People recovering from a stroke or a hand injury need hundreds of slow closings and openings a day, more than a therapist can give by hand. They need a powered rehabilitation glove for the right hand, with a tabletop unit beside it. It must close a weak hand and open it again, and leave the palm free to hold a ball or a light glass. The therapist must be able to leave out any digit. One touch must stop the glove and let the hand go.

It is used at home, indoors, by people who may knock over a cup: drips on the unit's face must not get in. A switch worn on the sound hand plugs into a 3.5 mm jack.

The maker is a plastics moulder with a sewing room. The volume justifies its own moulds and cutting dies. Its sewing machines need work that still lies flat, with nothing rigid on it.

| Item | Target or limit |
|---|---|
| Volume | 20,000 sets a year |
| Hand | 166 to 185 mm long, 80 to 95 mm wide |
| Total bend | index, middle, ring 160°; little finger 145°; thumb 90°, at least |
| Object held | 0.2 kg, carried at a fingertip |
| Closing time | one digit alone 1.5 s; all five 7 s |
| Release after a stop or loss of power | every digit limp within 3 s |
| Mass | 250 g on the hand, 650 g for the set, at most |
| Tabletop unit, leads unplugged | 130 x 110 x 60 mm at most |
| Reach from hand to unit | 0.8 m at least |
| Supply | USB-C, 5 V, 2 A; 2 h without it |
| Life | 100,000 closings |

The designer's answer:

**What the hand asks for**

The object sets the load. 0.2 kg at a fingertip is 2 N. The first bending point of a digit lies about 85 mm behind the tip, so it needs 2 N x 0.085 m = 0.17 N m. The wearer's joints differ from hand to hand, so I don't want hinges of my own that must line up with them.

Five small gearmotors on the hand, at some 30 g each, take 150 g of the 250 g before there is a bracket. Cables from motors on the table save that mass. But a cable 10 mm from a joint must pull 17 N, and the closing cable has to run through the palm, where the ball is. Air leaves nothing in the palm but a flat strap that keeps the glove on, gives way softly, and needs only a thin hose. I choose air, with the wearer's own joints as the hinges.

A flat rubber bladder would close the hand but collapse under vacuum. A round bellows works both ways: pressure lengthens it, the fabric below holds back, and the digit curls; vacuum shortens it and draws the digit open.

**Sizing the bellows**

Fingers lie 20 to 22 mm apart at the knuckles, so I make the bellows 18 mm over the crests and 10 mm at the roots. The mean radius of 7 mm gives 154 mm². At 110 kPa that pushes with 17 N. The axis stands 14 mm above the 2 mm fabric, 15 mm from its middle, so the gross moment is 0.25 N m about the fabric. About the wearer's joints, 25 mm below the axis, it is 0.42 N m, before folds and fabric take their share. At 40 kPa of vacuum it pulls with 6 N, or 0.15 N m about those joints.

A long bellows under pressure bows sideways, so arched collars hold it every 14.5 mm, with four folds between. Long fingers have seven groups of folds, thumb and little finger six. Six groups bend in each digit, by up to 30°; the back of the hand keeps a long finger's first group straight. At 30° about the wearer's joints a group is drawn out by 25 x 0.52 = 13 mm. I therefore blow the folds at a 5 mm pitch and set them shut at 2 mm in a second mould: 8 mm of folds can then grow to 21 mm, close to their blown length of 20 mm.

The bellows is one blown polyethylene tube per digit, 0.45 mm thick, in a plastomer far softer than common LDPE, with a modulus of about 33 MPa, so that the folds don't eat the torque. The model still lists LDPE, and must name this grade. It is drawn in lengths, but has no joints between them. Its wall is too thin to carry a hose, so an HDPE spigot is heat-sealed into the mouth. HDPE fuses with this polyethylene and needs no clamp.

**Holding hard pieces on soft fabric**

The back is 2 mm stretch neoprene: one die-cut blank for four fingers, one for the thumb. The joints lie 10 mm under it, so each 15.55 mm link must grow by 5.2 mm in a fist. Collars glued down over their 6.4 mm feet would leave 9.1 mm of it free, to stretch by 57 %. Instead, acetal clips come up through three punched holes on one line across the digit, and their hooks snap into the holder's sole. A clip's bar is 4.2 mm wide, so 11.3 mm of each link stays free and stretches by 46 %.

This also suits the sewing room. Panels, fingertip pockets and bands are zigzagged together while flat, and the 43 clips and their holders follow. Collars, tip caps and inlet sleeves are moulded PP. Each has a keyhole: the 10 mm neck snaps through a throat of 8.6 mm, or 9.4 mm at the sleeve, where the spigot stiffens the neck.

**Choosing digits without wires**

Five electric valves would put wires on the hand or five hoses on the table. Five bought stopcocks, turned 90° by hand, do the job with one hose. A two-way stopcock would keep a shut digit's air until someone turned the handle, even after a stop. So I use three-way ones, ordered with a groove in the plug: 28° into the turn it opens the digit to the room, and only at 43° does the feed shut. A moulded PP header has six ports: one in, five out. It lies between an ABS base and cover on the wrist, sewn down through 25 mm webbing. The walls of base and cover grip the 8 mm hose between them, so a tug doesn't reach the barb.

**One pump, turned round**

One diaphragm pump serves all digits: 2.5 L/min free, +140 and -60 kPa at no flow. Two like three-way solenoid valves reverse it. Each joins the pump to the room when off and to the glove when on. With both off the glove holds, so they can't let the hand go. A third valve, open without current, does that. A sensor ends the strokes at 110 and -40 kPa, and a relief valve opens at 130 kPa. The stop key has its own touch chip, which cuts pump and valves whatever the controller does.

Pump, valves and 18650 cell lie side by side over 81 mm, with the case screws outside them. That gives a tub of 114 x 97 x 49 mm on 2 mm feet. It is ABS, moulded with a slide at each end for the sockets. Foam and a screwed bridge hold the bought units down. The pump's tubes are thick silicone, 3 x 7 mm, to stay round at bends of 12 and 13.5 mm.

Buttons would need holes in the face. I use touch springs behind one unbroken 2 mm polycarbonate lens, which squeezes a foam gasket on a step in the tub. A black frame behind it carries the board, with one opal light guide filling all its windows but the run lamp's.

**Leads, assembly and service**

Four leads reach the board through keyed connectors, no two alike. Slack lets the face stand at the tub's edge while they are plugged in.

Each bellows is sealed to its spigot and leak-tested bare. Then the holders snap over its necks and the row is pressed onto its clips. Stopcocks, tubes and manifold follow. The webbing is stitched to the manifold's base, and its ends to the wrap, with hard pieces already in place. These seams break the sewing room's rule of flat, bare work, and as drawn they need handwork. The webbing must be sewn to the bare wrap, and the manifold's base then held on it by clips like the holders', which changes its mould. Two things have to be worked out: where the clips' bars lie, since the webbing stands clear of the wrap under most of the base, and how the base is pressed straight down on them when its tubes must slide 8 mm onto the stopcocks. In the unit, the air line goes in first, then cell, bridge, face and four screws from below. A pin through the holder's window frees a clip's hooks, so a bellows can be changed. The hose leaves the unit with a 30° turn.

**Check against the brief**

- Hand sizes: to be tested on hands at both ends of the range.
- Bend: met by estimate, with 180° for three fingers, 162° for the little finger and 102° for the thumb.
- Opening: to be tested on weak hands, with the vacuum's 0.15 N m. If that is too little, the stroke must end nearer the pump's -60 kPa.
- Object: met by estimate half-way closed, where a ball is held, with about 0.3 N m against 0.17. To be tested in a full fist, where I see no margin: the drawn-out folds give about 0.19 N m, and stretching the fabric takes 0.15 MPa x 46 mm² = 7 N on a 10 mm arm, which leaves about 0.12 N m. Six bends of 30°, 15.5 mm apart, bring the tip to about 58 mm from the first of them, so the object then needs 2 N x 0.058 = 0.12 N m. The folds' blown pitch of 5 mm must grow until there is a margin. To be tested with the digit near straight.
- Closing time: to be tested. I estimate 1.5 s for one limp digit, with no margin, and 5.3 s for five. If one digit takes longer, a pump with more flow is needed.
- Release: to be tested. For digits whose stopcocks are open I estimate under 2 s through the 1 mm vent passage. A shut stopcock has already let its digit go: its groove of 0.8 x 2 mm = 1.6 mm² is twice the vent passage's 0.79 mm², for one digit's air instead of five's, so that takes about 2 s / 5 / 2 = 0.2 s.
- Mass: met by estimate, with about 170 g on the hand and 550 g in all.
- Unit: met, 114 x 97 x 51 mm.
- Reach: met, with about 1 m of hose.
- Supply: USB-C is to be tested. 6.2 W / 5 V = 1.24 A for pump and valves, 0.5 A for the charger and 0.1 A for controller and lamps make 1.84 A of the 2 A, before the diode's loss. Above 2 A, the charger must wait while the pump runs. The 2 h are to be tested. Pump, one solenoid valve and vent valve draw 4.5 + 0.45 + 0.3 = 5.25 W, or 6.2 W from the cell at 85 % conversion; controller and lamps add up to 0.4 W. The cell's 3.6 V x 3.35 Ah = 12.1 Wh then lasts 1.8 h if the pump never stops. It does stop at the end of each stroke, but the margin is small. The controller's program, not in the model yet, must therefore rest it for a third of the time, when vent valve, controller and lamps draw only 0.3 / 0.85 + 0.4 = 0.75 W: 12.1 / (0.67 x 6.6 + 0.33 x 0.75) = 2.6 h, or 2.1 h once the cell has aged to 80 % of its charge.
- Jack: to be tested. It sits on the board, 12 + 2 = 14 mm deep for the plug's 14 mm, with its mouth 3.3 mm inside the wall's outer face. A plug's grip of up to 8 mm passes the wall's 9 mm hole and seats on it.
- Drips: to be tested. Water running off the face passes the USB-C, jack and hose holes in the walls, which need a lip or cover.
- Life: to be tested. The folds are strained by about 20 % in a fist, and this is my largest doubt. What the plastomer bears must be worked out before release, and the folds' wall and pitch set by it. The pump's life is open too: closings alone take 100,000 x 5.3 s = 147 h.
- Volume: not shown. Moulds and dies form most of the maker's own pieces, but cavities, cycle times and assembly hours must be worked out for 5 x 20,000 = 100,000 bellows and 43 x 20,000 = 860,000 clips a year.
- Sewing flat and bare: missed at the manifold's webbing.

One more margin is thin. I expect the bellows to squirm at about 140 kPa, just above the relief valve's 130. If it comes sooner, that valve must open at a lower pressure. A digit held straight at full pressure, with its folds leaning on each other, also needs the bench.

The manifold's clips aren't in the model that follows yet, and must be worked out before the design is released.

design.py (build123d, millimetres) builds the pieces and their assembly, and ends with product, the parts list, where each made piece names the folder of its shop programs. Its other words: bodies: what moves as one, the first standing still; joins: how the copies of a body hold; joints: a tree, each at 0 in the pose drawn; stops: copies that meet at the end of a range; cables: drawn only; order: each copy with the way it comes from, and how far; show: about six seconds of the product at work; stands: false if it is held, hung or bolted down; slings: cloth or cord fast to two bodies; yearly: how many are made in a year; spec: the ratings, loads, sizes and flows of such a product; drives: what moves each axis; tools: tool points with their payload. Part 1 of 3:

FILE: design.py
import functools
import math

from build123d import *


# ---------------------------------------------------------------- sizes: actuators
PITCH = 14.5  # collar to collar along a bellows
AXIS_HEIGHT = 14  # bellows axis above the fabric
LEAN = 4  # degrees that each group of folds leans back when the hand is drawn open
CREST_R, CREST_WIDTH, FOLD_PITCH, FOLDS, NECK_R = 9, 1.5, 2, 4, 5
BELLOWS_WALL, CREST_ROUND, ROOT_WIDTH, ROOT_ROUND = 0.45, 0.73, 0.44, 0.2
BLOWN_PITCH = 5  # of the folds before they are set shut
ANCHOR_R, ANCHOR_X, KNOB_ENDS = 7, -1.9, (3.1, 5.8)  # the spigot's flange behind the sleeve's wall and a knob in the cap take the vacuum's pull
SPIGOT_FLANGE, SPIGOT_WALL, SPIGOT_LEAD_IN, SPIGOT_ROUND = 1.5, 1.2, 0.5, 0.5
BELLOWS_MOUTH = ANCHOR_X + SPIGOT_FLANGE / 2
EYE_R, THROAT, EYE_RING_R, EYE_REACH = NECK_R + 0.1, 8.6, 6.3, 2.9  # a neck snaps up through the throat into its holder's eye
SLEEVE_THROAT = 9.4  # wider, for the neck that the spigot makes rigid
GRIP = 0.03  # interference on the diameter in the press fits
COLLAR_R, COLLAR_LENGTH, COLLAR_SKIRT, COLLAR_WAIST, COLLAR_RIB, COLLAR_FOOT, ARCH_R, SHELL_WALL, WEB = 8.5, 6.4, 3.5, 6.8, 2.3, 5, 9, 1.4, 1.2
CLIP_BAR, CLIP_POST_R, CLIP_PLAY, PUNCH_D = (4.2, 17.4, 0.9), 1.2, 0.1, 2.5  # the bar lies flush in the fabric's foam, and the post is tight in its punched hole
HOOK_Y, HOOK_WIDTH, HOOK_THICK, HOOK_BARB, HOOK_HEAD, HOOK_SLOT, SOLE = 6.8, 2.6, 0.9, 0.5, 1.2, 2.5, 2.7  # a clip's hooks catch on the holder's sole
STAY_THICK, STAY_TOP, STAY_LEAD_IN = 0.8, SOLE - 0.2, 0.5  # a stay behind each hook fills its slot
SLEEVE_REAR, SLEEVE_FRONT, SPIGOT_TIP = -19, WEB / 2, -10
SLEEVE_WALL = SLEEVE_FRONT - SHELL_WALL
SLEEVE_CLIPS = (-8.5, -16)
SLEEVE_WINDOW = (-16, -10, 3)  # rear end, lower and upper edge
CAP_REAR, CAP_FRONT = -3, 7.5
CAP_WEB = 2.7  # front of the wall that holds its eye
CAP_NOTCH = (3, -10, -2)  # front end, lower and upper edge
HINGE_DROP = 11
HINGES = 6  # groups that bend in each digit; the back of the hand holds a long finger's first group straight
DRAFT, SHUT_OFF = 0.6, 3  # degrees: on walls, and where a mould's halves meet

# ---------------------------------------------------------------- sizes: fabric
CLOTH = 2
BINDING_WIDTH, BINDING_THICK = 7, 1
# Faces of the wrap, from the outer flap over the back of the hand to the inner flap:
# roll about the wrist, flare toward the fingers, distance from the wrist's axis at the cuff.
FACETS = {"outer flap": (-190, 11, 25), "thumb": (-78, 6, 31), "shoulder": (-50, 4, 27.5), "index": (-20, 0, 23.5), "middle": (-6, -0.5, 22),
          "ring": (9, 0.5, 22), "little": (30, 3, 24.5), "heel": (85, 12, 30), "inner flap": (170, 11, 22.4)}
# Bends between those faces: outside radius, and how far the wrap reaches from the cuff at their start and end.
WRAP_BENDS = [(14, 44, 50), (12, 72, 80), (14, 92, 95), (16, 105, 105), (16, 106, 106), (14, 98, 97), (12, 84, 78), (18, 66, 52)]
FLAP_END, FLAP_WIDTH, UNDER_FLAP_END = 16, 46, -4
# Digits: mouth of the inlet sleeve along and across its face, spread, groups of folds, whole bend, and the skew (roll, spread) of the wearer's joints,
# which set the plane that the strip bends in.
DIGITS = {"thumb": (62, 26, 33, 6, 102, 10, 0), "index": (97, 19, 13.5, 7, 180, 6, -4), "middle": (105, 2.5, -1, 7, 180, 2, 0),
          "ring": (100, -13, -8.5, 7, 180, -9, 3), "little": (89, -23, -18, 6, 162, -24, 9)}
FINGERS = list(DIGITS)[1:]
FINGER_WIDTHS, THUMB_WIDTHS = (23, 30), (42, 40)  # of a strip at the web and at the tip
FABRIC_TIP = 15  # beyond the tip cap's clip
WEBS = {"index": (40, -17), "middle": (37, -14), "ring": (19, -12.5)}  # bottom of the gap on the little finger's side of each
FLAT_FAN = {"ring": 4}  # degrees more spread in the flat, for room between the die's rules; the fabric takes it up
INDEX_WING = [(4, 17, 4), (21, 19, 10), (36, 11.5, 20)]
THUMB_SEAM = [(3, 13), (3, -18)]
GUSSET_SHORT = 6  # the seam from the black gusset to the orange thumb lies so far behind the second collar
POCKET_DEPTHS, POCKET_R, BAND_WIDTH, SLIT_R = (18, 12), 8, 14, 4.5  # on the palm's side
FLANGE, FLANGE_R, FOLD_R = 6, 2, 0.3  # the turned-out seam allowance of pockets and bands
STITCH_BITE, STITCH_WIDTH, STITCH_PITCH = 3.6, 1.7, 3  # the orange zigzag stretches with the fabric
STRAP_AT, STRAP_ANGLE, STRAP_WIDTH, STRAP_LENGTH = (45, 1), 28, 19, 59
PALM_STRAP_AT, PALM_STRAP_ANGLE, PALM_STRAP_LENGTH = (4, 9), -30, 52
STRAP_BENDS = (7, 20)
HOOK_PATCH, HOOK_FROM_END = (20, 10, 0.5), 20
CUFF_HOOKS, CUFF_HOOKS_AT = (36, 12, 0.5), (22, 5)  # under the outer flap; it holds 35 N
PATCH_R, THREAD_D, SEAM_INSET, ZIGZAG_PITCH = 1, 0.5, 2, 4
# Webbing that runs under the manifold and down to the wrap on both sides: its edge from the cuff, width, thickness, bend radius, and its ends on their faces
SADDLE_AT, SADDLE_WIDTH, SADDLE_THICK, SADDLE_R, SADDLE_ENDS = 8, 25, 1, 4, (13, -9)
LABEL_D, LABEL_REACH, LABEL_TAIL, LABEL_WRAP, FILM = 20, 21, 9, 300, 0.3

# ---------------------------------------------------------------- sizes: valves, manifold and hoses
TUBE_D, TUBE_BORE, HOSE_D, PORT_D = 6.5, 4, 8, 2.2
BARB_R, BARB_CREST, BARB_TIP, BARB_PITCH = 2.2, 2.5, 1.9, 3  # for tube of 4 bore
VALVE_R, VALVE_FOOT, VALVE_TOP, VALVE_REACH, VALVE_FLANGE, VALVE_PLAY = 5.2, -5.6, 4.5, 12, 1.4, 0.2
PLUG_R, PLUG_TAPER, STOP_HEIGHT, STOP_ARC, VALVE_TURN = 2.9, 3, 3, 40, 90
VALVE_GROOVE = (0.8, 2, -40, 150)  # depth, height, start and arc round the plug; it opens the digit to the room before the feed shuts
HANDLE_LENGTH, HANDLE_WIDTH, HANDLE_HEIGHT, HUB_R = 26, 3.5, 4.4, 5.5
MANIFOLD_LENGTH, MANIFOLD_WIDTH, MANIFOLD_ENDS, MANIFOLD_BOW = 48, 72, 66, 7
MANIFOLD_AT = (18.5, -16.5)  # on the ring finger's face of the wrap
SEWING_ROWS, SEWING_PITCH, SEWING_HOLE_D = (29.5, -8.5), 6, 2  # in the manifold's floor
SEWING_HOLES = [(SADDLE_AT + SADDLE_WIDTH / 2 - MANIFOLD_AT[0] + (k - 1.5) * SEWING_PITCH, y) for y in SEWING_ROWS for k in range(4)]
BASE_DEPTH, COVER_HEIGHT, MANIFOLD_WALL, MANIFOLD_TAPER = 8, 10, 1.6, 12
TUBE_PLAY, HOSE_GRIP = 0.5, 0.4  # the manifold's wall grips the hose, and takes a pull off its barb
MANIFOLD_SCREWS = [(-16.5, 27.5), (9, -28)]  # from below, clear of the webbing
HEADER_X, HEADER_R, HEADER_HALF, HEADER_BARB, HEADER_BORE_R = -9, 3.9, 23.5, 11, 2.5
OUTLETS = dict(zip(FINGERS, (19.5, 6.5, -6.5, -19.5)))
THUMB_PORT, HOSE_PORT = OUTLETS["index"], OUTLETS["little"]
# Finger valves from the middle of the manifold: place, swing, pitch and roll. Each lies in line with its tubes, which bend at three diameters or more.
VALVES = {"index": ((45, 34, -3), 38, 6.5, -5), "middle": ((44, 17, 2.5), 25, -7, 2.5), "ring": ((41, -1, 3.5), 17, -10.5, 10), "little": ((35.5, -17, 0), 5.5, -1.5, 32)}
FEED_WAYS = {"index": (20.5, 20.5, 10), "middle": (22.7, 8.8, 14), "ring": (23, -5.9, 8), "little": (21, -18.4, 5)}  # where each tube leaves the manifold, and its swing
THUMB_VALVE = Pos(-44, 0, 0) * Rot(0, 7, -5)
PLUG_BODY_R, PLUG_BODY, PLUG_NOSE_R, PLUG_NOSE, PLUG_BARB = 5, 14, 3.9, 13, 13
SEAL_BORE, SEAL_CORD, SEAL_AT, SEAL_GROOVE, SOCKET_R_OUT, SOCKET_MOUTH_R = 5, 2, 10, 2.7, 6.2, 4.6  # the O-ring passes the bayonet's slots untouched
LUG_R, LUG_REACH, LUG_AT, LUG_TURN, LUG_PLAY = 1, 5.4, 5.8, 30, 0.2  # a bayonet holds the hose plug against the 7 N of the air
SEAL_GROOVE_R, SEAL_HEIGHT = SEAL_BORE / 2, 0.8 * SEAL_CORD
SOCKET_BORE_R = SEAL_GROOVE_R + SEAL_HEIGHT

# ---------------------------------------------------------------- sizes: pump unit
UNIT_WIDTH, UNIT_HEIGHT, UNIT_DEPTH, UNIT_R, WALL, FOOT_THICK = 114, 97, 49, 31, 2, 2
RIM, RIM_R, LENS_GAP, UNIT_DRAFT, TUB_DRAFT = 1.3, 0.8, 0.45, 1, 2
TOP_WALL, FRAME_GAP = 3, 0.45  # the wall grows toward the face, where it is stepped for the lens
GASKET_THICK, GASKET_SQUEEZE, GASKET_EDGES = 1, 0.35, (RIM + 0.1, TOP_WALL + 0.2)  # closed-cell foam on that step keeps drips out
LENS_THICK, GLUE_LINE, FRAME_THICK, SKIRT = 2, 0.1, 1.8, 2.5
LEDGE_Z = UNIT_DEPTH - LENS_THICK - GASKET_THICK + GASKET_SQUEEZE
FRAME_TOP = UNIT_DEPTH - LENS_THICK - GLUE_LINE
FRAME_UNDER = FRAME_TOP - FRAME_THICK
DIGIT_AT, SEGMENT_PITCH, SEGMENT_LENGTH, SEGMENT_WIDTH = (0, 11.5), 15, 13, 3
SEGMENTS = [(DIGIT_AT[0] + x * SEGMENT_PITCH / 2, DIGIT_AT[1] + y * SEGMENT_PITCH / 2, 90 * abs(x))
            for x, y in ((0, 2), (1, 1), (1, -1), (0, -2), (-1, -1), (-1, 1), (0, 0))]
MODE_LAMPS, LAMP_SIZE = [(-22, 22 - 11 * k, 90) for k in range(3)], (4.6, 3)
RUN_LAMP, RUN_LAMP_SIZE = (13.5, 19), (5, 2, 7)
KEYS, KEY_D, KEY_RING = [(-18, -17.5), (0, -26), (18, -17.5)], 12.6, 1.1
# All that follows lies inside the unit
WINDOW_PLAY, KEY_BRIDGE, RUNNER_WIDTH, RUNNER_THICK = 0.1, 1.2, 1.6, 1.5
RUNNERS = [((-22, 22), (7.5, 22)), ((-22, 11), (-16, 11)), ((-22, 0), (16, 0)), ((3.5, 26.5), (3.5, -20.5)), ((-16, 22), (-16, -11.5)), ((16, 0), (16, -11.5))]
GUIDE_LEGS = [(-16, 22), (1.5, 22), (-16, -6), (16, -6), (3.5, -14)]
BOARD_TOP, BOARD_THICK, BOARD_WIDTH, BOARD_FRONT, BOARD_BACK, BOARD_R = 38.4, 1.6, 82, -41, 44.5, 18
BOARD_UNDER, BOARD_HOLE = BOARD_TOP - BOARD_THICK, 2.7
BOARD_SCREWS = [(side * x, y) for x, y in ((28, 35), (31, -27)) for side in (1, -1)]
TOWER_X, TOWER_TOP, TOWER_BORE_R, BOSS_R = 46.5, 34, 3.1, 2.9
CASE_SCREWS = [(x * TOWER_X, y * 24) for x in (1, -1) for y in (1, -1)]
FEET = [(x * 32, y * 28) for x in (1, -1) for y in (1, -1)]
VENTS, VENT_SIZE = [(-10 + 5 * k, 35) for k in range(6)], (10, 2)
USB_X, USB_Z, USB_MOUTH, USB_PLUG_LENGTH = 14, BOARD_TOP + 1.6, 45.1, 31
JACK_X, JACK_Y, JACK_Z, JACK_PEGS, JACK_HOLE_D = -14, 36.9, BOARD_TOP + 2.5, (4.8, -2.2), 9  # a 3.5 mm plug's grip, up to 8 across, seats on the jack
JACK_SIZE, JACK_NOSE, JACK_BORE_R, JACK_PEG_R = (6, 12, 5), (2.4, 2), 1.8, 0.7
SPRING_D, SPRING_WIRE = 7, 0.4
AIR_Z = 15  # height of the air line in the tub
PUMP_X, PUMP_Z, PUMP_HEAD_R, PUMP_HEAD, MOTOR_R, MOTOR_LENGTH = -26, 19, 13.5, 26, 12.2, 31
NOZZLE_ROOT, NOZZLE = 20.5, 6.5
PUMP_TUBE_D, PUMP_TUBE_BORE, TUBE_BENDS = 7, 3, (12, 13.5)  # thick-walled: it would kink at R5.7, and stays round under the pump's full vacuum
SLEEVE_FOAM, FOAM_WIDTH, FOAM_WRAP = 2, 24, 350
SOLENOID_XS, SOLENOID_SIZE, ROOM_PORT_Y = (-1.5, 14.5), (13, 31, 15), 15
SOLENOID_REAR = NOZZLE_ROOT - SOLENOID_SIZE[1]
CELL_X, CELL_Z, CELL_R, CELL_LENGTH, CELL_PAD = 31.8, 11.8, 9.3, 68, (10, 20, 2)
RETAINER_Z, RETAINER_THICK, RETAINER_SPAN, RETAINER_END = AIR_Z + SOLENOID_SIZE[2] / 2, 2.4, (-4, 19), TOWER_X + 4
RETAINER_SCREWS = [(sum(SOLENOID_XS) / 2, y) for y in (-16, 26)] + [(side * TOWER_X, sum(RETAINER_SPAN) / 2) for side in (1, -1)]
FORK_Y, FORK_R, FORK_ENDS, FORK_BARB, SOCKET_MOUTH, SOCKET_FLOOR = -30, 3.3, (-6.5, 20.5), 10, -44.9, -34
PLUG_Y = SOCKET_MOUTH - 2.5  # the hose plug's shoulder
SENSOR_X, SENSOR_SEAT, SENSOR_SIZE, SENSOR_PORT = 8.5, 4.5, (8, 8, 3), (1.5, 2)  # on top of the air socket
VENT_X, VENT_Y, VENT_VALVE = 24, -3.5, (10, 20, 10)  # on the retainer, from the root of its nozzle
VENT_Z = RETAINER_Z + RETAINER_THICK + VENT_VALVE[2] / 2
VENT_PORT_X, VENT_NOZZLE, VENT_NOZZLE_R, VENT_BORE_R, VENT_TUBE = 17.5, 4.7, 1.4, 0.5, (4, 2)
VENT_ORIFICE = 1.2
TIE_WIDTH, TIE_THICK, TIE_HEAD, TIE_BITE = 2.5, 1, (4.5, 3.5, 3.5), 0.2
SOCKET_SCREWS, EAR_R, EAR_THICK = [(side * 9.5, -38.5) for side in (1, -1)], 3.2, 2
CRADLE_YS, CRADLE_R, RIB = (-2, 17), PUMP_HEAD_R + 0.7 * SLEEVE_FOAM, 1.2  # the foam is squeezed by 30 %
STOP_WIDTH, STOP_GUSSET, STOP_GAP = 8, 5, 1  # at the ends of pump and cell
JST = {"PH": (2, 3.9, 4.5, 6, 8), "XH": (2.5, 4.9, 5.75, 7, 9.8)}  # pitch, length past the outer pins, depth, height, height with its plug
HEADERS = {"pump": (-11, 2, "PH"), "solenoid": (-2, 4, "PH"), "safety": (10.5, 5, "PH"), "cell": (23.5, 3, "XH")}  # under the board, no two alike: x, ways, series
HEADER_Y, WIRE_D, WIRE_BEND = -36, 1.2, 4.4
LOOP_Y, LOOP_OUT_Z, LOOP_BACK_Z, LOOP_WIDTH = 2, 34.2, 28.2, 4.5  # slack in the leads, so that the face stands upright at the tub's edge while they are plugged in

# ---------------------------------------------------------------- places
HAND = Pos(-180, 30, 228) * Rot(0, -28, 0) * Rot(115, 0, 0)  # x toward the fingers, y toward the thumb, z out of the back of the hand
UNIT = Pos(11.5, 199, 100) * Rot(90, 0, 0)
LABEL = Pos(-9, 42, 17) * Rot(-18, 0, 0) * Rot(0, 0, 202)
HOSE_DROP = [(-190, 22, 161), (-222, 20, 135), (-240, 18, 95)]
HOSE_ON_FLOOR = [(-215, 5), (-150, -30), (-40, -45), (55, -30), (90, 20), (45, 65), (-50, 70), (-115, 110), (-90, 162), (-14, 183)]  # a metre of hose in all
USB_LEAD = [(25, 205), (40, 227), (82, 215), (126, 205), (150, 160), (176, 88), (204, 64), (232, 58)]
WALL_PLUG = Pos(205, 215, 4) * Rot(0, 0, 180)
STRIP_R = PITCH / 2 / math.sin(math.radians(LEAN / 2)) + AXIS_HEIGHT
LINK = (STRIP_R + CLOTH / 2) * math.radians(LEAN)  # collar to collar along the fabric
SOLE_TOP = SOLE - AXIS_HEIGHT
HANDLE_Z = VALVE_TOP + STOP_HEIGHT + VALVE_PLAY
X, Y, Z = Vector(1, 0, 0), Vector(0, 1, 0), Vector(0, 0, 1)


def point(place, x=0, y=0, z=0):
    return (place * Pos(x, y, z)).position


def way(place, x=0, y=0, z=0):
    return point(place, x, y, z) - place.position


def facet(name):
    roll, flare, distance = FACETS[name]
    return Rot(roll, 0, 0) * Pos(0, 0, distance) * Rot(0, -flare, 0)


MANIFOLD = facet("ring") * Pos(*MANIFOLD_AT, SADDLE_THICK + BASE_DEPTH)


def root(digit):
    """On the fabric, under the mouth of a digit's inlet sleeve."""
    along, across, spread = DIGITS[digit][:3]
    return facet(digit) * Pos(along, across) * Rot(0, 0, spread)


def groups(digit):
    return DIGITS[digit][3]


def station(k):
    """On the fabric, k collars out from the root."""
    return Pos(0, 0, STRIP_R) * Rot(0, -LEAN * k, 0) * Pos(0, 0, -STRIP_R)


def holder_at(digit, k=0):
    """On the bellows' axis: the inlet sleeve (0), a collar or the tip cap."""
    return root(digit) * station(k) * Pos(0, 0, AXIS_HEIGHT)


def bellows_at(digit, k):
    return holder_at(digit, k) * Rot(0, -LEAN / 2, 0)


def clips_at(digit):
    """On the fabric: two under the inlet sleeve, one under each collar and the tip cap."""
    return [root(digit) * Pos(x, 0) for x in SLEEVE_CLIPS] + [root(digit) * station(k + 1) for k in range(groups(digit))]


def valve_at(digit):
    if digit == "thumb":
        return holder_at(digit) * THUMB_VALVE
    place, swing, pitch, roll = VALVES[digit]
    return MANIFOLD * Pos(*place) * Rot(0, 0, swing) * Rot(0, pitch, 0) * Rot(roll, 0, 0)


# ---------------------------------------------------------------- shared shapes
def outline(corners, plane=Plane.XY):
    """A face through corners (x, y) or (x, y, radius)."""
    with BuildSketch(plane) as sketch:
        Polygon(*[c[:2] for c in corners], align=None)
        for radius in dict.fromkeys(c[2] for c in corners if len(c) > 2 and c[2]):
            fillet([v for v in sketch.vertices() if any(c[2:] == (radius,) and math.dist(c[:2], (v.X, v.Y)) < 0.001 for c in corners)], radius)
    return sketch.sketch


def turned(corners, axis=Axis.Z):
    """A round body from its half section: (radius, z) about Z, (x, radius) about X, (radius, y) about Y."""
    with BuildPart() as part:
        revolve(outline(corners, Plane.XZ if axis == Axis.Z else Plane.XY), axis)
    return part.part


def drafted(length):
    return length * math.tan(math.radians(DRAFT))


def post(radius, z0, z1, draft=DRAFT):
    """Upright and round, with this radius at z1, widening toward z0."""
    return turned([(0, z0), (radius + abs(z1 - z0) * math.tan(math.radians(draft)), z0), (radius, z1), (0, z1)])


def rib(length, thick, z0, z1):
    with BuildPart() as part:
        with BuildSketch(Plane.XY.offset(z0)):
            Rectangle(length, thick + drafted(abs(z1 - z0)))
        extrude(amount=abs(z1 - z0), dir=(0, 0, math.copysign(1, z1 - z0)), taper=DRAFT)
    return part.part


def rod(radius, x0, x1):
    return turned([(x0, 0), (x0, radius), (x1, radius), (x1, 0)], Axis.X)


def barb(x0, x1, crests=2, bore=TUBE_BORE):
    """For tube of this bore, pointing along +X."""
    teeth = [(x1 - k * BARB_PITCH, r) for k in range(crests, 0, -1) for r in (BARB_R, BARB_CREST)]
    return turned([(x, r * bore / TUBE_BORE) for x, r in ((x0, 0), (x0, BARB_R), *teeth, (x1, BARB_TIP), (x1, 0))], Axis.X)


def port(root, tip):
    """The bore of a barb, widest at its tip."""
    return turned([(root, 0), (root, PORT_D / 2 - drafted(abs(tip - root))), (tip, PORT_D / 2), (tip, 0)], Axis.X)


def arch(x0, x1, inset=0):
    """The round-topped block of sleeves and caps, drafted from x0 to x1."""
    with BuildPart() as part:
        with BuildSketch(Plane.YZ.offset(x0)):
            Circle(ARCH_R - inset)
            Rectangle(2 * (ARCH_R - inset), AXIS_HEIGHT - inset, align=(Align.CENTER, Align.MAX))
        extrude(amount=x1 - x0, taper=1.5 * DRAFT if inset else DRAFT)
    return part.part


def sector(inner, outer, start, arc, z0, z1):
    with BuildPart() as part:
        revolve(outline([(inner, z0), (outer, z0), (outer, z1), (inner, z1)], Plane.XZ), Axis.Z, arc)
    return part.part.rotate(Axis.Z, start)


# ---------------------------------------------------------------- actuators
# A digit's air chamber is one blown tube, closed at its tip. A rigid spigot, welded into its mouth, takes the branch tube. It is leak-tested bare.
# Sleeve, collars and cap snap over its necks. A steel blade carries a digit's clips into the sewn glove and up through the punched holes,
# and the row of holders is pressed onto them.
def fold_profile(x, inset, pitch):
    crest, root = CREST_WIDTH / 2 - inset, (pitch - ROOT_WIDTH) / 2 - inset
    low, high = (NECK_R - inset, ROOT_ROUND + inset), (CREST_R - inset, CREST_ROUND - inset)
    return [(x - root, *low), (x - crest, *high), (x + crest, *high), (x + root, *low)]


def bellows_profile(count, inset=0, pitch=FOLD_PITCH):
    """From the mouth over count groups of folds to the closed knob: the outside, or with inset the inside."""
    span = PITCH + FOLDS * (pitch - FOLD_PITCH)
    folds = [p for group in range(count) for k in range(FOLDS) for p in fold_profile((group + 0.5) * span + (k - (FOLDS - 1) / 2) * pitch, inset, pitch)]
    rear, front, rim = count * span + KNOB_ENDS[0] + inset, count * span + KNOB_ENDS[1] - inset, (ANCHOR_R - inset, 1 - inset)
    return [(BELLOWS_MOUTH, NECK_R - inset), *folds, (rear, NECK_R - inset, ROOT_ROUND + inset), (rear + 0.1, *rim), (front - 0.2, *rim), (front, 0)]


@functools.cache
def bellows_tube(count):
    with BuildPart() as bellows:
        revolve(outline(bellows_profile(count) + bellows_profile(count, BELLOWS_WALL)[::-1]), Axis.X)
    return bellows.part


BELLOWS_LENGTHS = {"Bellows root": 0, "Bellows": 1, "Bellows tip": groups("index") - 1}


def make_bellows(k):
    """Group k of that one tube, from holder to holder. The tube is drawn in such lengths only so that each follows its link; it has no joints there"""
    with BuildPart() as length:
        with Locations((-k * PITCH, 0)):
            add(bellows_tube(groups("index")))
        if k > 0:
            split(bisect_by=Plane(Rot(0, 90 + LEAN / 2, 0)))
        if k < groups("index") - 1:
            split(bisect_by=Plane(Pos(PITCH, 0) * Rot(0, 90 - LEAN / 2, 0)), keep=Keep.BOTTOM)
    return length.part


def spigot_bores():
    """From the shank and from the barb."""
    radius = NECK_R - BELLOWS_WALL - SPIGOT_WALL
    return (turned([(BELLOWS_MOUTH, 0), (BELLOWS_MOUTH, radius - drafted(EYE_REACH - BELLOWS_MOUTH), SPIGOT_ROUND), (EYE_REACH, radius), (EYE_REACH, 0)], Axis.X),
            port(BELLOWS_MOUTH, SPIGOT_TIP))


def make_inlet_spigot():
    """Along +X: a barb for tube of 4 bore, the flange, and a shank that fills the bellows' mouth. Split jaws heat-seal the mouth to the shank all round"""
    rear, shank = BELLOWS_MOUTH - SPIGOT_FLANGE, NECK_R - BELLOWS_WALL
    with BuildPart() as spigot:
        add(turned([(rear, 0), (rear + drafted(ANCHOR_R), ANCHOR_R, 0.3), (BELLOWS_MOUTH - drafted(ANCHOR_R - shank), ANCHOR_R, 0.3), (BELLOWS_MOUTH, shank),
                    (EYE_REACH - SPIGOT_LEAD_IN, shank), (EYE_REACH, shank - SPIGOT_LEAD_IN), (EYE_REACH, 0)], Axis.X))
        add(barb(-ANCHOR_X, -SPIGOT_TIP), rotation=(0, 0, 180))
        fillet(spigot.edges(Select.NEW).filter_by(GeomType.CIRCLE), SPIGOT_ROUND)
        add(list(spigot_bores()), mode=Mode.SUBTRACT)
    return spigot.part


def eye_ring(x0):
    """From x0 along +X, up to the flank of the next fold, whose push it takes."""
    return turned([(x0, 0), (x0, EYE_RING_R + drafted(EYE_REACH - x0)), (EYE_REACH, EYE_RING_R, 0.3), (EYE_REACH, 0)], Axis.X)


def keyhole(x0, throat=THROAT):
    """From x0 along +X: the eye for a neck, and the throat below it with its lead-in."""
    half, end = throat / 2, COLLAR_LENGTH / 2
    side = [(half, 0), (half, 1 - AXIS_HEIGHT), (half + 0.7, -1 - AXIS_HEIGHT)]
    with BuildPart() as hole:
        add(turned([(x0, 0), (x0, EYE_R), (EYE_REACH - 0.3, EYE_R + drafted(EYE_REACH - x0)), (end, EYE_R + 0.6), (end, 0)], Axis.X))
        extrude(outline(side + [(-y, z) for y, z in side[::-1]], Plane.YZ.offset(x0)), amount=end - x0, dir=X, taper=-SHUT_OFF)
    return hole.part


def hook_slots(*xs, below=1):
    """Up through a holder's sole, for the clips at these x."""
    with BuildPart() as slots:
        with Locations(*[(x, side * HOOK_Y, SOLE_TOP) for x in xs for side in (1, -1)]):
            Box(HOOK_WIDTH + 2 * CLIP_PLAY, HOOK_SLOT, SOLE + below, align=(Align.CENTER, Align.CENTER, Align.MAX))
    return slots.part


def hook_windows(x0, x1):
    """Room for the heads of a clip's hooks, where a pin can also free them."""
    with BuildPart() as rooms:
        with BuildSketch(Plane.YZ.offset(x0)):
            with Locations(*[(side * (HOOK_Y - HOOK_BARB), SOLE_TOP) for side in (1, -1)]):
                Rectangle(HOOK_SLOT + 2 * CLIP_PLAY, HOOK_HEAD + CLIP_PLAY, align=(Align.CENTER, Align.MIN))
        extrude(amount=abs(x1 - x0), dir=X * (x1 - x0), taper=-DRAFT)
    return rooms.part


def make_clip():
    """Its bar lies under the fabric, whose top is z = 0. Two hooks face each other across the digit and tie the holder's feet; the post bars the throat under the neck.
    The stays keep the hooks on their ledges when the holder is pushed, twisted or pinched."""
    length, width, thick = CLIP_BAR
    face, heel, foot = HOOK_Y - HOOK_SLOT / 2 + CLIP_PLAY, HOOK_Y + HOOK_SLOT / 2 - CLIP_PLAY, thick - CLOTH
    back, barb_tip, top = face + HOOK_THICK, HOOK_Y - HOOK_SLOT / 2 - HOOK_BARB, SOLE + HOOK_HEAD
    hook = [(back, foot), (face, foot), (face, SOLE), (barb_tip, SOLE), (barb_tip, SOLE + 0.2), (face + 0.1, top), (back, top)]
    stay = [(heel, foot), (heel - STAY_THICK, foot), (heel - STAY_THICK, STAY_TOP), (heel - STAY_LEAD_IN, STAY_TOP), (heel, STAY_TOP - STAY_LEAD_IN)]
    with BuildPart() as clip:
        with BuildSketch(Plane.XY.offset(-CLOTH)):
            RectangleRounded(length, width, 1.5)
        extrude(amount=thick)
        fillet(clip.edges().group_by(Axis.Z)[0], 0.4)
        add(turned([(0, thick - CLOTH), (CLIP_POST_R + 0.2, thick - CLOTH), (CLIP_POST_R, AXIS_HEIGHT - EYE_R, 0.6), (0, AXIS_HEIGHT - EYE_R)]))
        for profile in (hook, stay):
            for side in (1, -1):
                extrude(outline([(side * y, z) for y, z in profile], Plane.YZ), amount=HOOK_WIDTH / 2, both=True)
    return clip.part


def make_collar():
    """An arched band and two feet on a web with ribbed edges."""
    half, top, foot, wall = COLLAR_LENGTH / 2, -COLLAR_SKIRT, COLLAR_FOOT - AXIS_HEIGHT, COLLAR_R - WEB / 2
    leg = [(THROAT / 2, top + WEB), (wall, top + WEB), (wall, top), (COLLAR_WAIST, top), (COLLAR_WAIST, foot - WEB), (THROAT / 2, foot - WEB)]
    with BuildPart() as collar:
        with BuildSketch(Plane.YZ):
            Circle(COLLAR_R)
            split(bisect_by=Plane.XZ, keep=Keep.BOTTOM)
            Rectangle(2 * COLLAR_R, COLLAR_SKIRT, align=(Align.CENTER, Align.MAX))
        extrude(amount=half, taper=DRAFT)
        with BuildSketch(Plane.YZ.offset(WEB / 2)):
            with Locations((0, -AXIS_HEIGHT / 2)):
                SlotCenterToCenter(AXIS_HEIGHT, 2 * (COLLAR_R - WEB), rotation=90)
        extrude(amount=half, taper=-DRAFT, mode=Mode.SUBTRACT)
        with BuildSketch(Plane.YZ):
            with Locations((0, COLLAR_FOOT / 2 - AXIS_HEIGHT)):
                RectangleRounded(2 * ARCH_R, COLLAR_FOOT, 0.5)
        extrude(amount=half, taper=DRAFT)
        for side in (1, -1):
            extrude(outline([(side * y, z) for y, z in leg], Plane.YZ), amount=COLLAR_RIB, dir=X)
        add(eye_ring(0))
        add([keyhole(0), hook_windows(0, half), hook_slots(0)], mode=Mode.SUBTRACT)
        mirror(about=Plane.YZ)
    return collar.part


def hood_room(x0, x1):
    """The inside of a sleeve or cap, above its sole."""
    with BuildPart() as room:
        add(arch(x0, x1, SHELL_WALL))
        split(bisect_by=Plane(Pos(x1, 0, SOLE_TOP) * Rot(0, -DRAFT, 0)))
    return room.part


def well(x0, x1, top, below=1):
    """The way up into a sleeve or cap for the spigot's flange or the tube's knob."""
    with BuildPart() as room:
        with BuildSketch(Plane.XY.offset(-AXIS_HEIGHT - below)):
            with Locations(((x0 + x1) / 2, 0)):
                Rectangle(x1 - x0 + 2 * drafted(AXIS_HEIGHT / 2 + below), 2 * (ANCHOR_R + 0.2 + drafted(AXIS_HEIGHT + below)))
        extrude(amount=AXIS_HEIGHT + below + top, taper=DRAFT)
    return room.part


def knob_room(below=1):
    rear, front, lean = CAP_WEB + drafted(AXIS_HEIGHT / 2), CAP_FRONT - SHELL_WALL - drafted(AXIS_HEIGHT / 2), drafted(ANCHOR_R)
    with BuildPart() as room:
        revolve(outline([(rear + lean, 0), (rear + lean, ANCHOR_R + 0.15), (front - lean, ANCHOR_R + 0.15), (front - lean, 0)]), Axis.X)
        add(well(CAP_WEB, CAP_FRONT - SHELL_WALL, 0, below))
    return room.part


def cap_notches(reach=ARCH_R):
    front, low, high = CAP_NOTCH
    with BuildPart() as notches:
        extrude(outline([(CAP_REAR, low - 0.4), (front, low, 0.8), (front, high, 0.8), (CAP_REAR, high + 0.4)], Plane.XZ.offset(COLLAR_WAIST)), amount=reach, dir=-Y)
        mirror(about=Plane.XZ)
    return notches.part


def make_tip_cap():
    """Takes the push of the last fold on the ring round its eye, and the knob's pull on the wall."""
    with BuildPart() as cap:
        add(arch(CAP_REAR, CAP_FRONT))
        chamfer(cap.edges().group_by(Axis.X)[-1].sort_by(Axis.Z)[1:], 0.5)
        add([hood_room(CAP_REAR, CAP_WEB - WEB), cap_notches()], mode=Mode.SUBTRACT)
        add(eye_ring(-CAP_WEB), rotation=(0, 0, 180))
        add(keyhole(-KNOB_ENDS[0]), rotation=(0, 0, 180), mode=Mode.SUBTRACT)
        add([knob_room(), hook_slots(0)], mode=Mode.SUBTRACT)
    return cap.part


def sleeve_windows(reach=ARCH_R + 1):
    rear, low, high = SLEEVE_WINDOW
    with BuildPart() as windows:
        extrude(outline([(rear, low, 0.8), (SLEEVE_WALL, low), (SLEEVE_WALL, high), (rear, high, 0.8)], Plane.XZ), amount=reach, both=True)
    return windows.part


def sleeve_slot(below=1):
    """Through the sleeve's sole, for the spigot's flange and barb."""
    with BuildPart() as slot:
        add(well(2 * ANCHOR_X - SLEEVE_WALL, SLEEVE_WALL, SOLE_TOP, below))
        with Locations((ANCHOR_X, 0, SOLE_TOP)):
            Box(ANCHOR_X - SLEEVE_REAR, THROAT, SOLE + below, align=(Align.MAX, Align.CENTER, Align.MAX))
    return slot.part


def make_inlet_sleeve():
    """Anchors the bellows on the wrap behind the knuckle, and hides its spigot."""
    with BuildPart() as sleeve:
        add(arch(SLEEVE_REAR, SLEEVE_FRONT))
        add([hood_room(SLEEVE_REAR, SLEEVE_WALL), sleeve_windows()], mode=Mode.SUBTRACT)
        add(eye_ring(SLEEVE_FRONT))
        add([keyhole(SLEEVE_WALL, SLEEVE_THROAT), sleeve_slot(), hook_slots(*SLEEVE_CLIPS)], mode=Mode.SUBTRACT)
    return sleeve.part


# ---------------------------------------------------------------- hand valves: bought stopcocks
def plug_radius(z):
    return PLUG_R + z * math.tan(math.radians(PLUG_TAPER))


def make_valve_body():
    top = VALVE_TOP + STOP_HEIGHT
    with BuildPart() as body:
        add(turned([(0, VALVE_FOOT), (VALVE_R - 0.1, VALVE_FOOT), (VALVE_R, 0), (VALVE_R - 0.1, top), (0, top)]))
        with PolarLocations(0, 2):
            add(sector(1, VALVE_R + 1, -VALVE_TURN - STOP_ARC / 2, VALVE_TURN + STOP_ARC, VALVE_TOP, top), mode=Mode.SUBTRACT)
            add(barb(0, VALVE_REACH))
            add(port(1, VALVE_REACH), mode=Mode.SUBTRACT)
        add(turned([(0, VALVE_FOOT), (plug_radius(VALVE_FOOT), VALVE_FOOT), (plug_radius(top), top), (0, top)]), mode=Mode.SUBTRACT)
        add(rod(PORT_D / 2, 2, VALVE_R + 1), rotation=(0, 0, -90), mode=Mode.SUBTRACT)  # to the room
    return body.part


def make_valve_plug():
    """Tight in its seat, and kept there by the flange at its foot; two lugs stop it open and shut."""
    foot, top = VALVE_FOOT - VALVE_PLAY, HANDLE_Z + HANDLE_HEIGHT
    with BuildPart() as plug:
        with BuildSketch(Plane.XY.offset(HANDLE_Z)) as handle:
            Circle(HUB_R)
            SlotOverall(HANDLE_LENGTH, HANDLE_WIDTH)
            fillet(handle.vertices().filter_by_position(Axis.X, -HUB_R, HUB_R).filter_by(lambda v: abs(v.Y) > 1), 2)
        extrude(amount=HANDLE_HEIGHT, taper=2)
        fillet(plug.edges().group_by(Axis.Z)[-1], 0.6)
        add(turned([(0, foot - VALVE_FLANGE), (HUB_R, foot - VALVE_FLANGE, 0.5), (HUB_R, foot), (plug_radius(foot) + GRIP / 2, foot), (plug_radius(HANDLE_Z) + GRIP / 2, HANDLE_Z), (0, HANDLE_Z)]))
        with PolarLocations(0, 2):
            add(sector(PLUG_R - 0.2, VALVE_R - 0.1, -STOP_ARC / 2, STOP_ARC, VALVE_TOP + VALVE_PLAY, HANDLE_Z))
        add(turned([(0, top), (3, top), (2.8, HANDLE_Z + 1.4), (1.8, HANDLE_Z + 1), (1.6, PORT_D), (0, PORT_D)]), mode=Mode.SUBTRACT)
        add(rod(PORT_D / 2, -VALVE_R, VALVE_R), mode=Mode.SUBTRACT)
        depth, height, start, arc = VALVE_GROOVE
        add(sector(PLUG_R - depth, VALVE_R, start, arc, -height / 2, height / 2), mode=Mode.SUBTRACT)
    return plug.part


# ---------------------------------------------------------------- manifold
def header_ports():
    """Each barb of the header: its place along the bar, and the way it points."""
    return [(y, 0) for y in OUTLETS.values()] + [(y, 180) for y in (THUMB_PORT, HOSE_PORT)]


def header_bore():
    half = [(HEADER_BORE_R, HEADER_HALF - 3), (HEADER_BORE_R, HEADER_HALF - 0.5), (HEADER_BORE_R + 0.3, HEADER_HALF), (0, HEADER_HALF)]
    return turned([*((r, -y) for r, y in half[::-1]), (HEADER_BORE_R - 0.3, 0), *half], Axis.Y).rotate(Axis.Y, 90)


def make_header():
    """One inlet and five outlets; a welded stopper shuts each end of the bar."""
    ports = [Pos(0, y, 0) * Rot(0, 0, turn) for y, turn in header_ports()]
    with BuildPart() as header:
        Cylinder(HEADER_R, 2 * HEADER_HALF, rotation=(90, 0, 90))
        with Locations(*ports):
            add(barb(1, HEADER_BARB))
        add(header_bore(), mode=Mode.SUBTRACT)
        with Locations(*ports):
            add(port(1, HEADER_BARB), mode=Mode.SUBTRACT)
    return header.part


def make_header_stopper():
    spigot = HEADER_BORE_R + GRIP / 2
    with BuildPart() as stopper:
        add(turned([(0, 1.2), (HEADER_R - 0.1, 1.2), (HEADER_R, 0), (spigot, 0), (spigot, -2), (spigot - 0.3, -2.5), (spigot - 1.1, -2.5), (spigot - 1.2, 0), (0, 0)]))
    return stopper.part


def manifold_plan(z, inset):
    rear, front, ends = inset - MANIFOLD_LENGTH / 2, MANIFOLD_LENGTH / 2 - inset, MANIFOLD_ENDS / 2 - inset
    corner = front - MANIFOLD_BOW
    with BuildSketch(Plane.XY.offset(z)) as plan:
        with BuildLine():
            Line((rear, ends), (rear, -ends))
            ThreePointArc((rear, -ends), (-MANIFOLD_BOW / 2, inset - MANIFOLD_WIDTH / 2), (corner, -ends))
            ThreePointArc((corner, -ends), (front, 0), (corner, ends))
            ThreePointArc((corner, ends), (-MANIFOLD_BOW / 2, MANIFOLD_WIDTH / 2 - inset), (rear, ends))
        make_face()
        fillet(plan.vertices(), 5.5 - inset)
    return plan.sketch


def manifold_block(z0, z1, inset=0, taper=MANIFOLD_TAPER):
    """The manifold's outside, less inset, between two heights on one side of the joint line."""
    with BuildPart() as block:
        loft([manifold_plan(z, inset + abs(z) * math.tan(math.radians(taper))) for z in (z0, z1)], ruled=True)
    return block.part


def manifold_ways(reach=4):
    """Where the tubes and the hose pass through the walls."""
    rear = MANIFOLD_WALL / 2 - MANIFOLD_LENGTH / 2
    ways = [(x, y, swing, TUBE_D / 2 + TUBE_PLAY) for x, y, swing in (*FEED_WAYS.values(), (rear, THUMB_PORT, 180))] + [(rear, HOSE_PORT, 180, HOSE_D / 2 - HOSE_GRIP)]
    return [Pos(x, y) * Rot(0, 0, swing) * rod(radius, -3.5, reach) for x, y, swing, radius in ways]


def header_cradles(z):
    with BuildPart() as cradles:
        with Locations(*[(HEADER_X, side * (OUTLETS["index"] + OUTLETS["middle"]) / 2) for side in (1, -1)]):
            add(rib(13, RIB - 0.1, z, 0))
        with Locations((HEADER_X, 0)):
            Cylinder(HEADER_R + 0.15, 2 * HEADER_HALF, rotation=(90, 0, 0), mode=Mode.SUBTRACT)
    return cradles.part

def make_manifold_base():
    floor = MANIFOLD_WALL - BASE_DEPTH
    with BuildPart() as base:
        add(manifold_block(-BASE_DEPTH, 0))
        fillet(base.edges().group_by(Axis.Z)[0], 1.5)
        add(manifold_block(floor, 0, MANIFOLD_WALL), mode=Mode.SUBTRACT)
        add(manifold_ways(), mode=Mode.SUBTRACT)
        add(header_cradles(floor))
        with Locations(*[(x, y, -BASE_DEPTH) for x, y in SEWING_HOLES]):
            Cylinder(SEWING_HOLE_D / 2, 2 * MANIFOLD_WALL, mode=Mode.SUBTRACT)
        with Locations(*MANIFOLD_SCREWS):
            add(post(3.6, floor, 0))
            add(post(2.3, -BASE_DEPTH, -2), mode=Mode.SUBTRACT)
            Cylinder(1.25, 2 * BASE_DEPTH, mode=Mode.SUBTRACT)
            Cylinder(2.35, 2 * 0.6, mode=Mode.SUBTRACT)  # seat that locates the cover's boss
    return base.part


def make_manifold_cover():
    roof, rim = COVER_HEIGHT - MANIFOLD_WALL - 0.4, 1.6
    with BuildPart() as cover:
        add(manifold_block(0, COVER_HEIGHT))
        fillet(cover.edges().group_by(Axis.Z)[-1], 0.8)
        add(manifold_block(0, roof, MANIFOLD_WALL), mode=Mode.SUBTRACT)
        extrude(manifold_plan(COVER_HEIGHT - 0.4, rim + COVER_HEIGHT * math.tan(math.radians(MANIFOLD_TAPER))), amount=1, dir=Z, mode=Mode.SUBTRACT)
        add(manifold_ways(), mode=Mode.SUBTRACT)
        add(header_cradles(roof))
        with Locations(*MANIFOLD_SCREWS):
            add(post(2.2, roof, -0.6))
            add(post(0.82, -0.6, roof + 0.4), mode=Mode.SUBTRACT)
    return cover.part


def plug_bores():
    """From the nose and from the barb."""
    meet = 2 - PLUG_BODY
    return (turned([(meet, 0), (meet, 1.3), (PLUG_NOSE, 1.55), (PLUG_NOSE, 0)], Axis.X),
            turned([(meet, 0), (meet, PORT_D / 2 - 0.1), (-PLUG_BODY - PLUG_BARB, PORT_D / 2), (-PLUG_BODY - PLUG_BARB, 0)], Axis.X))


def make_hose_plug():
    """Along +X: barb, ribbed grip, and the nose with its two lugs and its seal groove."""
    grooves = [p for k in range(4) for x in [2 + 2.8 * k - PLUG_BODY] for p in ((x, PLUG_BODY_R), (x + 0.1, PLUG_BODY_R - 0.7), (x + 1.1, PLUG_BODY_R - 0.7), (x + 1.2, PLUG_BODY_R))]
    near, far = SEAL_AT - SEAL_GROOVE / 2, SEAL_AT + SEAL_GROOVE / 2
    with BuildPart() as plug:
        add(turned([(-PLUG_BODY, 0), (-PLUG_BODY, PLUG_BODY_R - 0.5), (0.5 - PLUG_BODY, PLUG_BODY_R), *grooves, (0, PLUG_BODY_R), (0, PLUG_NOSE_R),
                    (near - 0.05, PLUG_NOSE_R), (near, SEAL_GROOVE_R), (far, SEAL_GROOVE_R), (far + 0.05, PLUG_NOSE_R),
                    (PLUG_NOSE - 0.6, PLUG_NOSE_R), (PLUG_NOSE, PLUG_NOSE_R - 0.6), (PLUG_NOSE, 0)], Axis.X))
        add(barb(PLUG_BODY, PLUG_BODY + PLUG_BARB, 3), rotation=(0, 0, 180))
        with Locations((LUG_AT, 0)):
            Cylinder(LUG_R, 2 * LUG_REACH)
        add(list(plug_bores()), mode=Mode.SUBTRACT)
    return plug.part


def make_label():
    """A round tag whose tail is stuck round the thumb's tube, which runs along X."""
    radius = TUBE_D / 2
    with BuildPart() as label:
        with BuildSketch(Plane.XY.offset(radius)):
            Rectangle(LABEL_TAIL, LABEL_REACH, align=(Align.CENTER, Align.MIN))
            with Locations((0, LABEL_REACH)):
                Circle(LABEL_D / 2)
        extrude(amount=FILM)
        revolve(outline([(x * LABEL_TAIL / 2, r) for x, r in ((-1, radius), (1, radius), (1, radius + FILM), (-1, radius + FILM))], Plane.XZ), Axis.X, LABEL_WRAP)
    return label.part


def tube(*runs, diameter=TUBE_D, bore=TUBE_BORE):
    """Soft tube along runs of points, straight or curved, with an easy bend from each run to the next."""
    legs = [Edge.make_line(*run) if len(run) == 2 else Edge.make_spline([Vector(p) for p in run]) for run in runs]
    path = legs[:1]
    for a, b in zip(legs, legs[1:]):
        gap = b @ 0 - a @ 1
        pull = gap.length / 3 / math.cos(math.radians((a % 1).get_angle(b % 0)) / 4) ** 2
        straight = gap.get_angle(a % 1) + gap.get_angle(b % 0) < 0.01
        path += [Edge.make_line(a @ 1, b @ 0) if straight else Edge.make_bezier(a @ 1, a @ 1 + (a % 1) * pull, b @ 0 - (b % 0) * pull, b @ 0), b]
    with BuildPart() as part:
        for leg in path:
            with BuildSketch(Plane(leg @ 0, z_dir=leg % 0)):
                Circle(diameter / 2)
                Circle(bore / 2, mode=Mode.SUBTRACT)
            sweep(path=leg)
    return part.part


def run(place, x0, x1, y=0, z=0):
    return [point(place, x0, y, z), point(place, x1, y, z)]


def make_feed_tube(digit):
    """From the header to a digit's valve."""
    last = run(valve_at(digit), -VALVE_REACH, -VALVE_R - 0.4)
    if digit == "thumb":
        first = run(MANIFOLD, HEADER_X - HEADER_R - 0.5, -MANIFOLD_LENGTH / 2 - 1, THUMB_PORT)
        return tube(first, run(LABEL, LABEL_TAIL / 2, -LABEL_TAIL / 2), last)
    return tube(run(MANIFOLD, HEADER_X + HEADER_R + 0.5, HEADER_X + HEADER_BARB, OUTLETS[digit]), last)


def make_bellows_tube(digit):
    """From a digit's valve to the spigot of its bellows."""
    return tube(run(valve_at(digit), VALVE_R + 0.4, VALVE_REACH), run(bellows_at(digit, 0), SPIGOT_TIP, ANCHOR_X - FOLD_PITCH / 2))


def hose_plug_at():
    return UNIT * Pos(0, PLUG_Y, AIR_Z) * Rot(0, 0, 90)


def make_hose():
    return tube(run(HAND * MANIFOLD, HEADER_X - HEADER_R - 0.5, -MANIFOLD_LENGTH / 2 - 2, HOSE_PORT), HOSE_DROP, [(x, y, HOSE_D / 2) for x, y in HOSE_ON_FLOOR],
                run(hose_plug_at(), -PLUG_BODY - PLUG_BARB, -PLUG_BODY - 0.3), diameter=HOSE_D)


# ---------------------------------------------------------------- wrap and strap
def crease(a, b, radius, ends):
    """The bend from plane a to plane b as a row of sections (one edge, other edge, outward normal).
    ends: the two planes that its first section runs between, and the two for its last."""
    axis = a.offset(-radius).intersect(b.offset(-radius))
    about, angle = Axis((0, 0, 0), a.z_dir.cross(b.z_dir)), a.z_dir.get_angle(b.z_dir)
    steps = max(3, round(angle / 12))
    sections = []
    for k in range(steps + 1):
        normal = a.z_dir.rotate(about, angle * k / steps)
        origin = axis.position + normal * radius
        reach = [[(end.origin - origin).dot(end.z_dir) / axis.direction.dot(end.z_dir) for end in pair] for pair in ends]
        sections.append((*(origin + axis.direction * (first + (last - first) * k / steps) for first, last in zip(*reach)), normal))
    return sections


def panel_corners(planes, creases, corners, k):
    """The corners of the flat between two bends, in its plane."""
    seams = [[tuple(planes[k].to_local_coords(p))[:2] for p in section[:2]] for section in ([creases[k - 1][-1]] if k else []) + ([creases[k][0]] if k < len(creases) else [])]
    before, after = seams[0] if k else [], seams[-1] if k < len(creases) else []
    return before + corners.get(k, []) + after[::-1]


def draped(planes, creases, corners, thick=CLOTH):
    """One flat-cut piece of fabric as it lies: its outer face runs over the planes and round the bends between them."""
    with BuildPart() as piece:
        for k, plane in enumerate(planes):
            extrude(outline(panel_corners(planes, creases, corners, k), plane), amount=thick, dir=-plane.z_dir)
        for sections in creases:
            loft([Face(Wire.make_polygon([near, far, far - normal * thick, near - normal * thick])) for near, far, normal in sections])
    return piece.part


@functools.cache
def wrap_layout():
    planes = [Plane(facet(name)) for name in FACETS]
    creases = [crease(a, b, radius, [(Plane.YZ, Plane.YZ.offset(reach)) for reach in reaches]) for a, b, (radius, *reaches) in zip(planes, planes[1:], WRAP_BENDS)]
    tab = [tuple(point(facet("thumb").inverse() * root("thumb"), *p))[:2] for p in THUMB_SEAM]
    return planes, creases, {0: [(0, FLAP_END, 12), (FLAP_WIDTH, FLAP_END, 16)], 1: tab, len(creases): [(FLAP_WIDTH, UNDER_FLAP_END, 10), (0, UNDER_FLAP_END, 4)]}


def punches(*xs):
    """The three holes for each clip at these x."""
    return [(x, y) for x in xs for y in (HOOK_Y, 0, -HOOK_Y)]


def make_wrist_wrap():
    with BuildPart() as wrap:
        add(draped(*wrap_layout()))
        with Locations(*[root(digit) * Pos(*at) for digit in DIGITS for at in punches(*SLEEVE_CLIPS)]):
            Cylinder(PUNCH_D / 2, 3 * CLOTH, mode=Mode.SUBTRACT)
    return wrap.part


def binding_layout():
    planes = [Plane(facet(name)).offset(BINDING_THICK) for name in FACETS][:-1]
    creases = [crease(a, b, radius + BINDING_THICK, [(Plane.YZ, Plane.YZ.offset(BINDING_WIDTH))] * 2) for a, b, (radius, *_) in zip(planes, planes[1:], WRAP_BENDS)]
    return planes, creases, {0: [(0, 3), (BINDING_WIDTH, 3)], len(creases): [(BINDING_WIDTH, -2.5), (0, -2.5)]}


def make_cuff_binding():
    return draped(*binding_layout(), BINDING_THICK)


def strap_ends():
    """On the outside of the strap, at its ends on the back of the hand and on the palm; x runs along it."""
    return (facet("shoulder") * Pos(*STRAP_AT, CLOTH) * Rot(0, 0, STRAP_ANGLE), facet("outer flap") * Pos(*PALM_STRAP_AT, CLOTH) * Rot(0, 0, PALM_STRAP_ANGLE))


def strap_layout():
    """From the back of the hand through the thumb's web and across the palm."""
    back, palm = strap_ends()
    half, (web_r, palm_r) = STRAP_WIDTH / 2, STRAP_BENDS
    web_edge, palm_edge = ([Plane(point(end, 0, side * y), z_dir=way(end, 0, 1)) for y in (half, -half)] for end, side in ((back, 1), (palm, -1)))
    pivot, across = point(back, STRAP_LENGTH, 0, -web_r), way(back, 0, 1, 0)
    toward = point(palm, PALM_STRAP_LENGTH) - pivot
    toward -= across * toward.dot(across)
    normal = toward.normalized().rotate(Axis((0, 0, 0), across), -math.degrees(math.acos(web_r / toward.length)))
    planes = [Plane(back), Plane(pivot + normal * web_r, z_dir=normal), Plane(palm)]
    creases = [crease(*planes[:2], web_r, (web_edge,) * 2), crease(*planes[1:], palm_r, (palm_edge,) * 2)]
    return planes, creases, {0: [(0, half, half - 1), (0, -half, half - 1)], 2: [(0, half, half - 1), (0, -half, half - 1)]}


def make_web_strap():
    return draped(*strap_layout())


def patch(length, width, thick):
    with BuildPart() as part:
        with BuildSketch():
            RectangleRounded(length, width, PATCH_R)
        extrude(amount=thick)
    return part.part


def make_hook_patch():
    return patch(*HOOK_PATCH)


def make_cuff_hook_patch():
    return patch(*CUFF_HOOKS)


def saddle_layout():
    planes = [Plane(facet(name)).offset(SADDLE_THICK) for name in ("shoulder", "ring", "heel")]
    edges = Plane.YZ.offset(SADDLE_AT), Plane.YZ.offset(SADDLE_AT + SADDLE_WIDTH)
    first, last = ([(SADDLE_AT, y, PATCH_R), (SADDLE_AT + SADDLE_WIDTH, y, PATCH_R)] for y in SADDLE_ENDS)
    return planes, [crease(a, b, SADDLE_R, (edges, edges)) for a, b in zip(planes, planes[1:])], {0: first, 2: last[::-1]}


def make_manifold_saddle():
    """Tacked to the open manifold base through two rows of holes; later its free ends are box-stitched to the wrap"""
    return draped(*saddle_layout(), SADDLE_THICK)


# ---------------------------------------------------------------- finger panels
# The orange back is one blank for the four fingers (back_pattern) and one for the thumb (thumb_pattern), with no cross seams.
# It is drawn in sections, parted under the collars and between the knuckles, only so that each follows its links
def widths(digit):
    return THUMB_WIDTHS if digit == "thumb" else FINGER_WIDTHS


def knuckle_links(digit):
    return groups(digit) - HINGES + 2


def strip(corners, holes, middle=0):
    """A panel from its flat pattern (along, across, radius) and its holes, leaning back with its digit; its origin lies at the distance middle along it."""
    neutral = STRIP_R + CLOTH / 2
    plan = [(neutral * math.sin((c[0] - middle) / neutral), *c[1:]) for c in corners]
    with BuildPart() as panel:
        extrude(outline(plan), amount=10, both=True)
        with BuildSketch(Plane.XZ):
            with Locations((0, STRIP_R)):
                Circle(STRIP_R + CLOTH)
                Circle(STRIP_R, mode=Mode.SUBTRACT)
        extrude(amount=40, both=True, mode=Mode.INTERSECT)
        with Locations(*[station((x - middle) / LINK) * Pos(0, y) for x, y in holes]):
            Cylinder(PUNCH_D / 2, 3 * CLOTH, mode=Mode.SUBTRACT)
    return panel.part


def knuckle_side(digit, side):
    """The corners of a finger's free edge behind its strip, on the thumb's side (1) or the little finger's (-1)."""
    owner, half = list(DIGITS)[FINGERS.index(digit)] if side > 0 else digit, FINGER_WIDTHS[0] / 2
    if owner not in WEBS:
        return INDEX_WING if side > 0 else []
    x, y, _ = point(root(digit).inverse() * root(owner), *WEBS[owner])
    return [(x, y), (x + 0.2, side * half, 0.8 * (abs(y) - half))]


def knuckle_pattern(digit):
    end, half = knuckle_links(digit) * LINK, widths(digit)[0] / 2
    front = [(end, half), (end, -half)]
    if digit == "thumb":
        return [THUMB_SEAM[0], *((x - GUSSET_SHORT, y) for x, y in front), THUMB_SEAM[1]]
    flat = lambda p: tuple(point(root(digit).inverse(), *p))[:2]
    creases, k = wrap_layout()[1], list(FACETS).index(digit)
    rear = [flat(sections[len(sections) // 2][1] * 0.5 + sections[(len(sections) - 1) // 2][1] * 0.5) for sections in creases[k - 1:k + 1]]
    return [rear[0], *knuckle_side(digit, 1), *front, *knuckle_side(digit, -1)[::-1], rear[1]]


def knuckle_holes(digit):
    return punches(*(k * LINK for k in range(1, knuckle_links(digit) + (digit in FINGERS))))


def middle_pattern(digit):
    web, tip = (w / 2 for w in widths(digit))
    rear = -LINK - GUSSET_SHORT * (digit == "thumb")
    return [(rear, web), (0, tip, 30), (LINK, tip), (LINK, -tip), (0, -tip, 30), (rear, -web)]


def tip_pattern(digit):
    half = widths(digit)[1] / 2
    return [(-LINK, half), (LINK + FABRIC_TIP, half, half - 0.5), (LINK + FABRIC_TIP, -half, half - 0.5), (-LINK, -half)]


def digit_edge(digit):
    """A digit's free edge in the flat, from the thumb's side round its tip."""
    side = [(x + (groups(digit) - back) * LINK, *rest) for corners, back in ((middle_pattern(digit)[:2], 3), (tip_pattern(digit)[1:2], 1)) for x, *rest in corners]
    first, last = (knuckle_side(digit, way) if digit in FINGERS else [] for way in (1, -1))
    return [*first, *side, *((x, -y, *rest) for x, y, *rest in side[::-1]), *last[::-1]]


def edge_stitches(digit):
    """The turns of the zigzag along that edge: along, across, heading. It keeps off the feet of the collars."""
    corners = digit_edge(digit)
    with BuildLine() as edge:
        FilletPolyline(*[c[:2] for c in corners], radius=[c[2] if len(c) > 2 else PATCH_R for c in corners[1:-1]])
    line, stitches = edge.wire(), []
    count = round(2 * line.length / STITCH_PITCH)
    for k in range(count + 1):
        at, ahead = line @ (k / count), line % (k / count)
        room = STITCH_BITE if at.X > groups(digit) * LINK else abs(at.Y) - ARCH_R - THREAD_D
        at += ahead.cross(Z) * (min(STITCH_BITE, room) - k % 2 * STITCH_WIDTH)
        stitches.append((at.X, at.Y, math.degrees(math.atan2(ahead.Y, ahead.X))))
    return stitches


def seam_stitches(digit):
    """The same zigzag where a digit's orange meets the black."""
    corners = knuckle_pattern(digit)
    (x0, y0), (x1, y1) = corners[1:3] if digit == "thumb" else (corners[0], corners[-1])
    count, heading = round(2 * math.dist((x0, y0), (x1, y1)) / STITCH_PITCH), math.degrees(math.atan2(y1 - y0, x1 - x0))
    return [(x0 + (x1 - x0) * k / count + (k % 2 - 0.5) * STITCH_WIDTH, y0 + (y1 - y0) * k / count, heading) for k in range(count + 1)]


def thumb_pattern():
    """The thumb's blank: corners and holes."""
    return digit_edge("thumb"), punches(*(k * LINK for k in range(knuckle_links("thumb"), groups("thumb") + 1)))
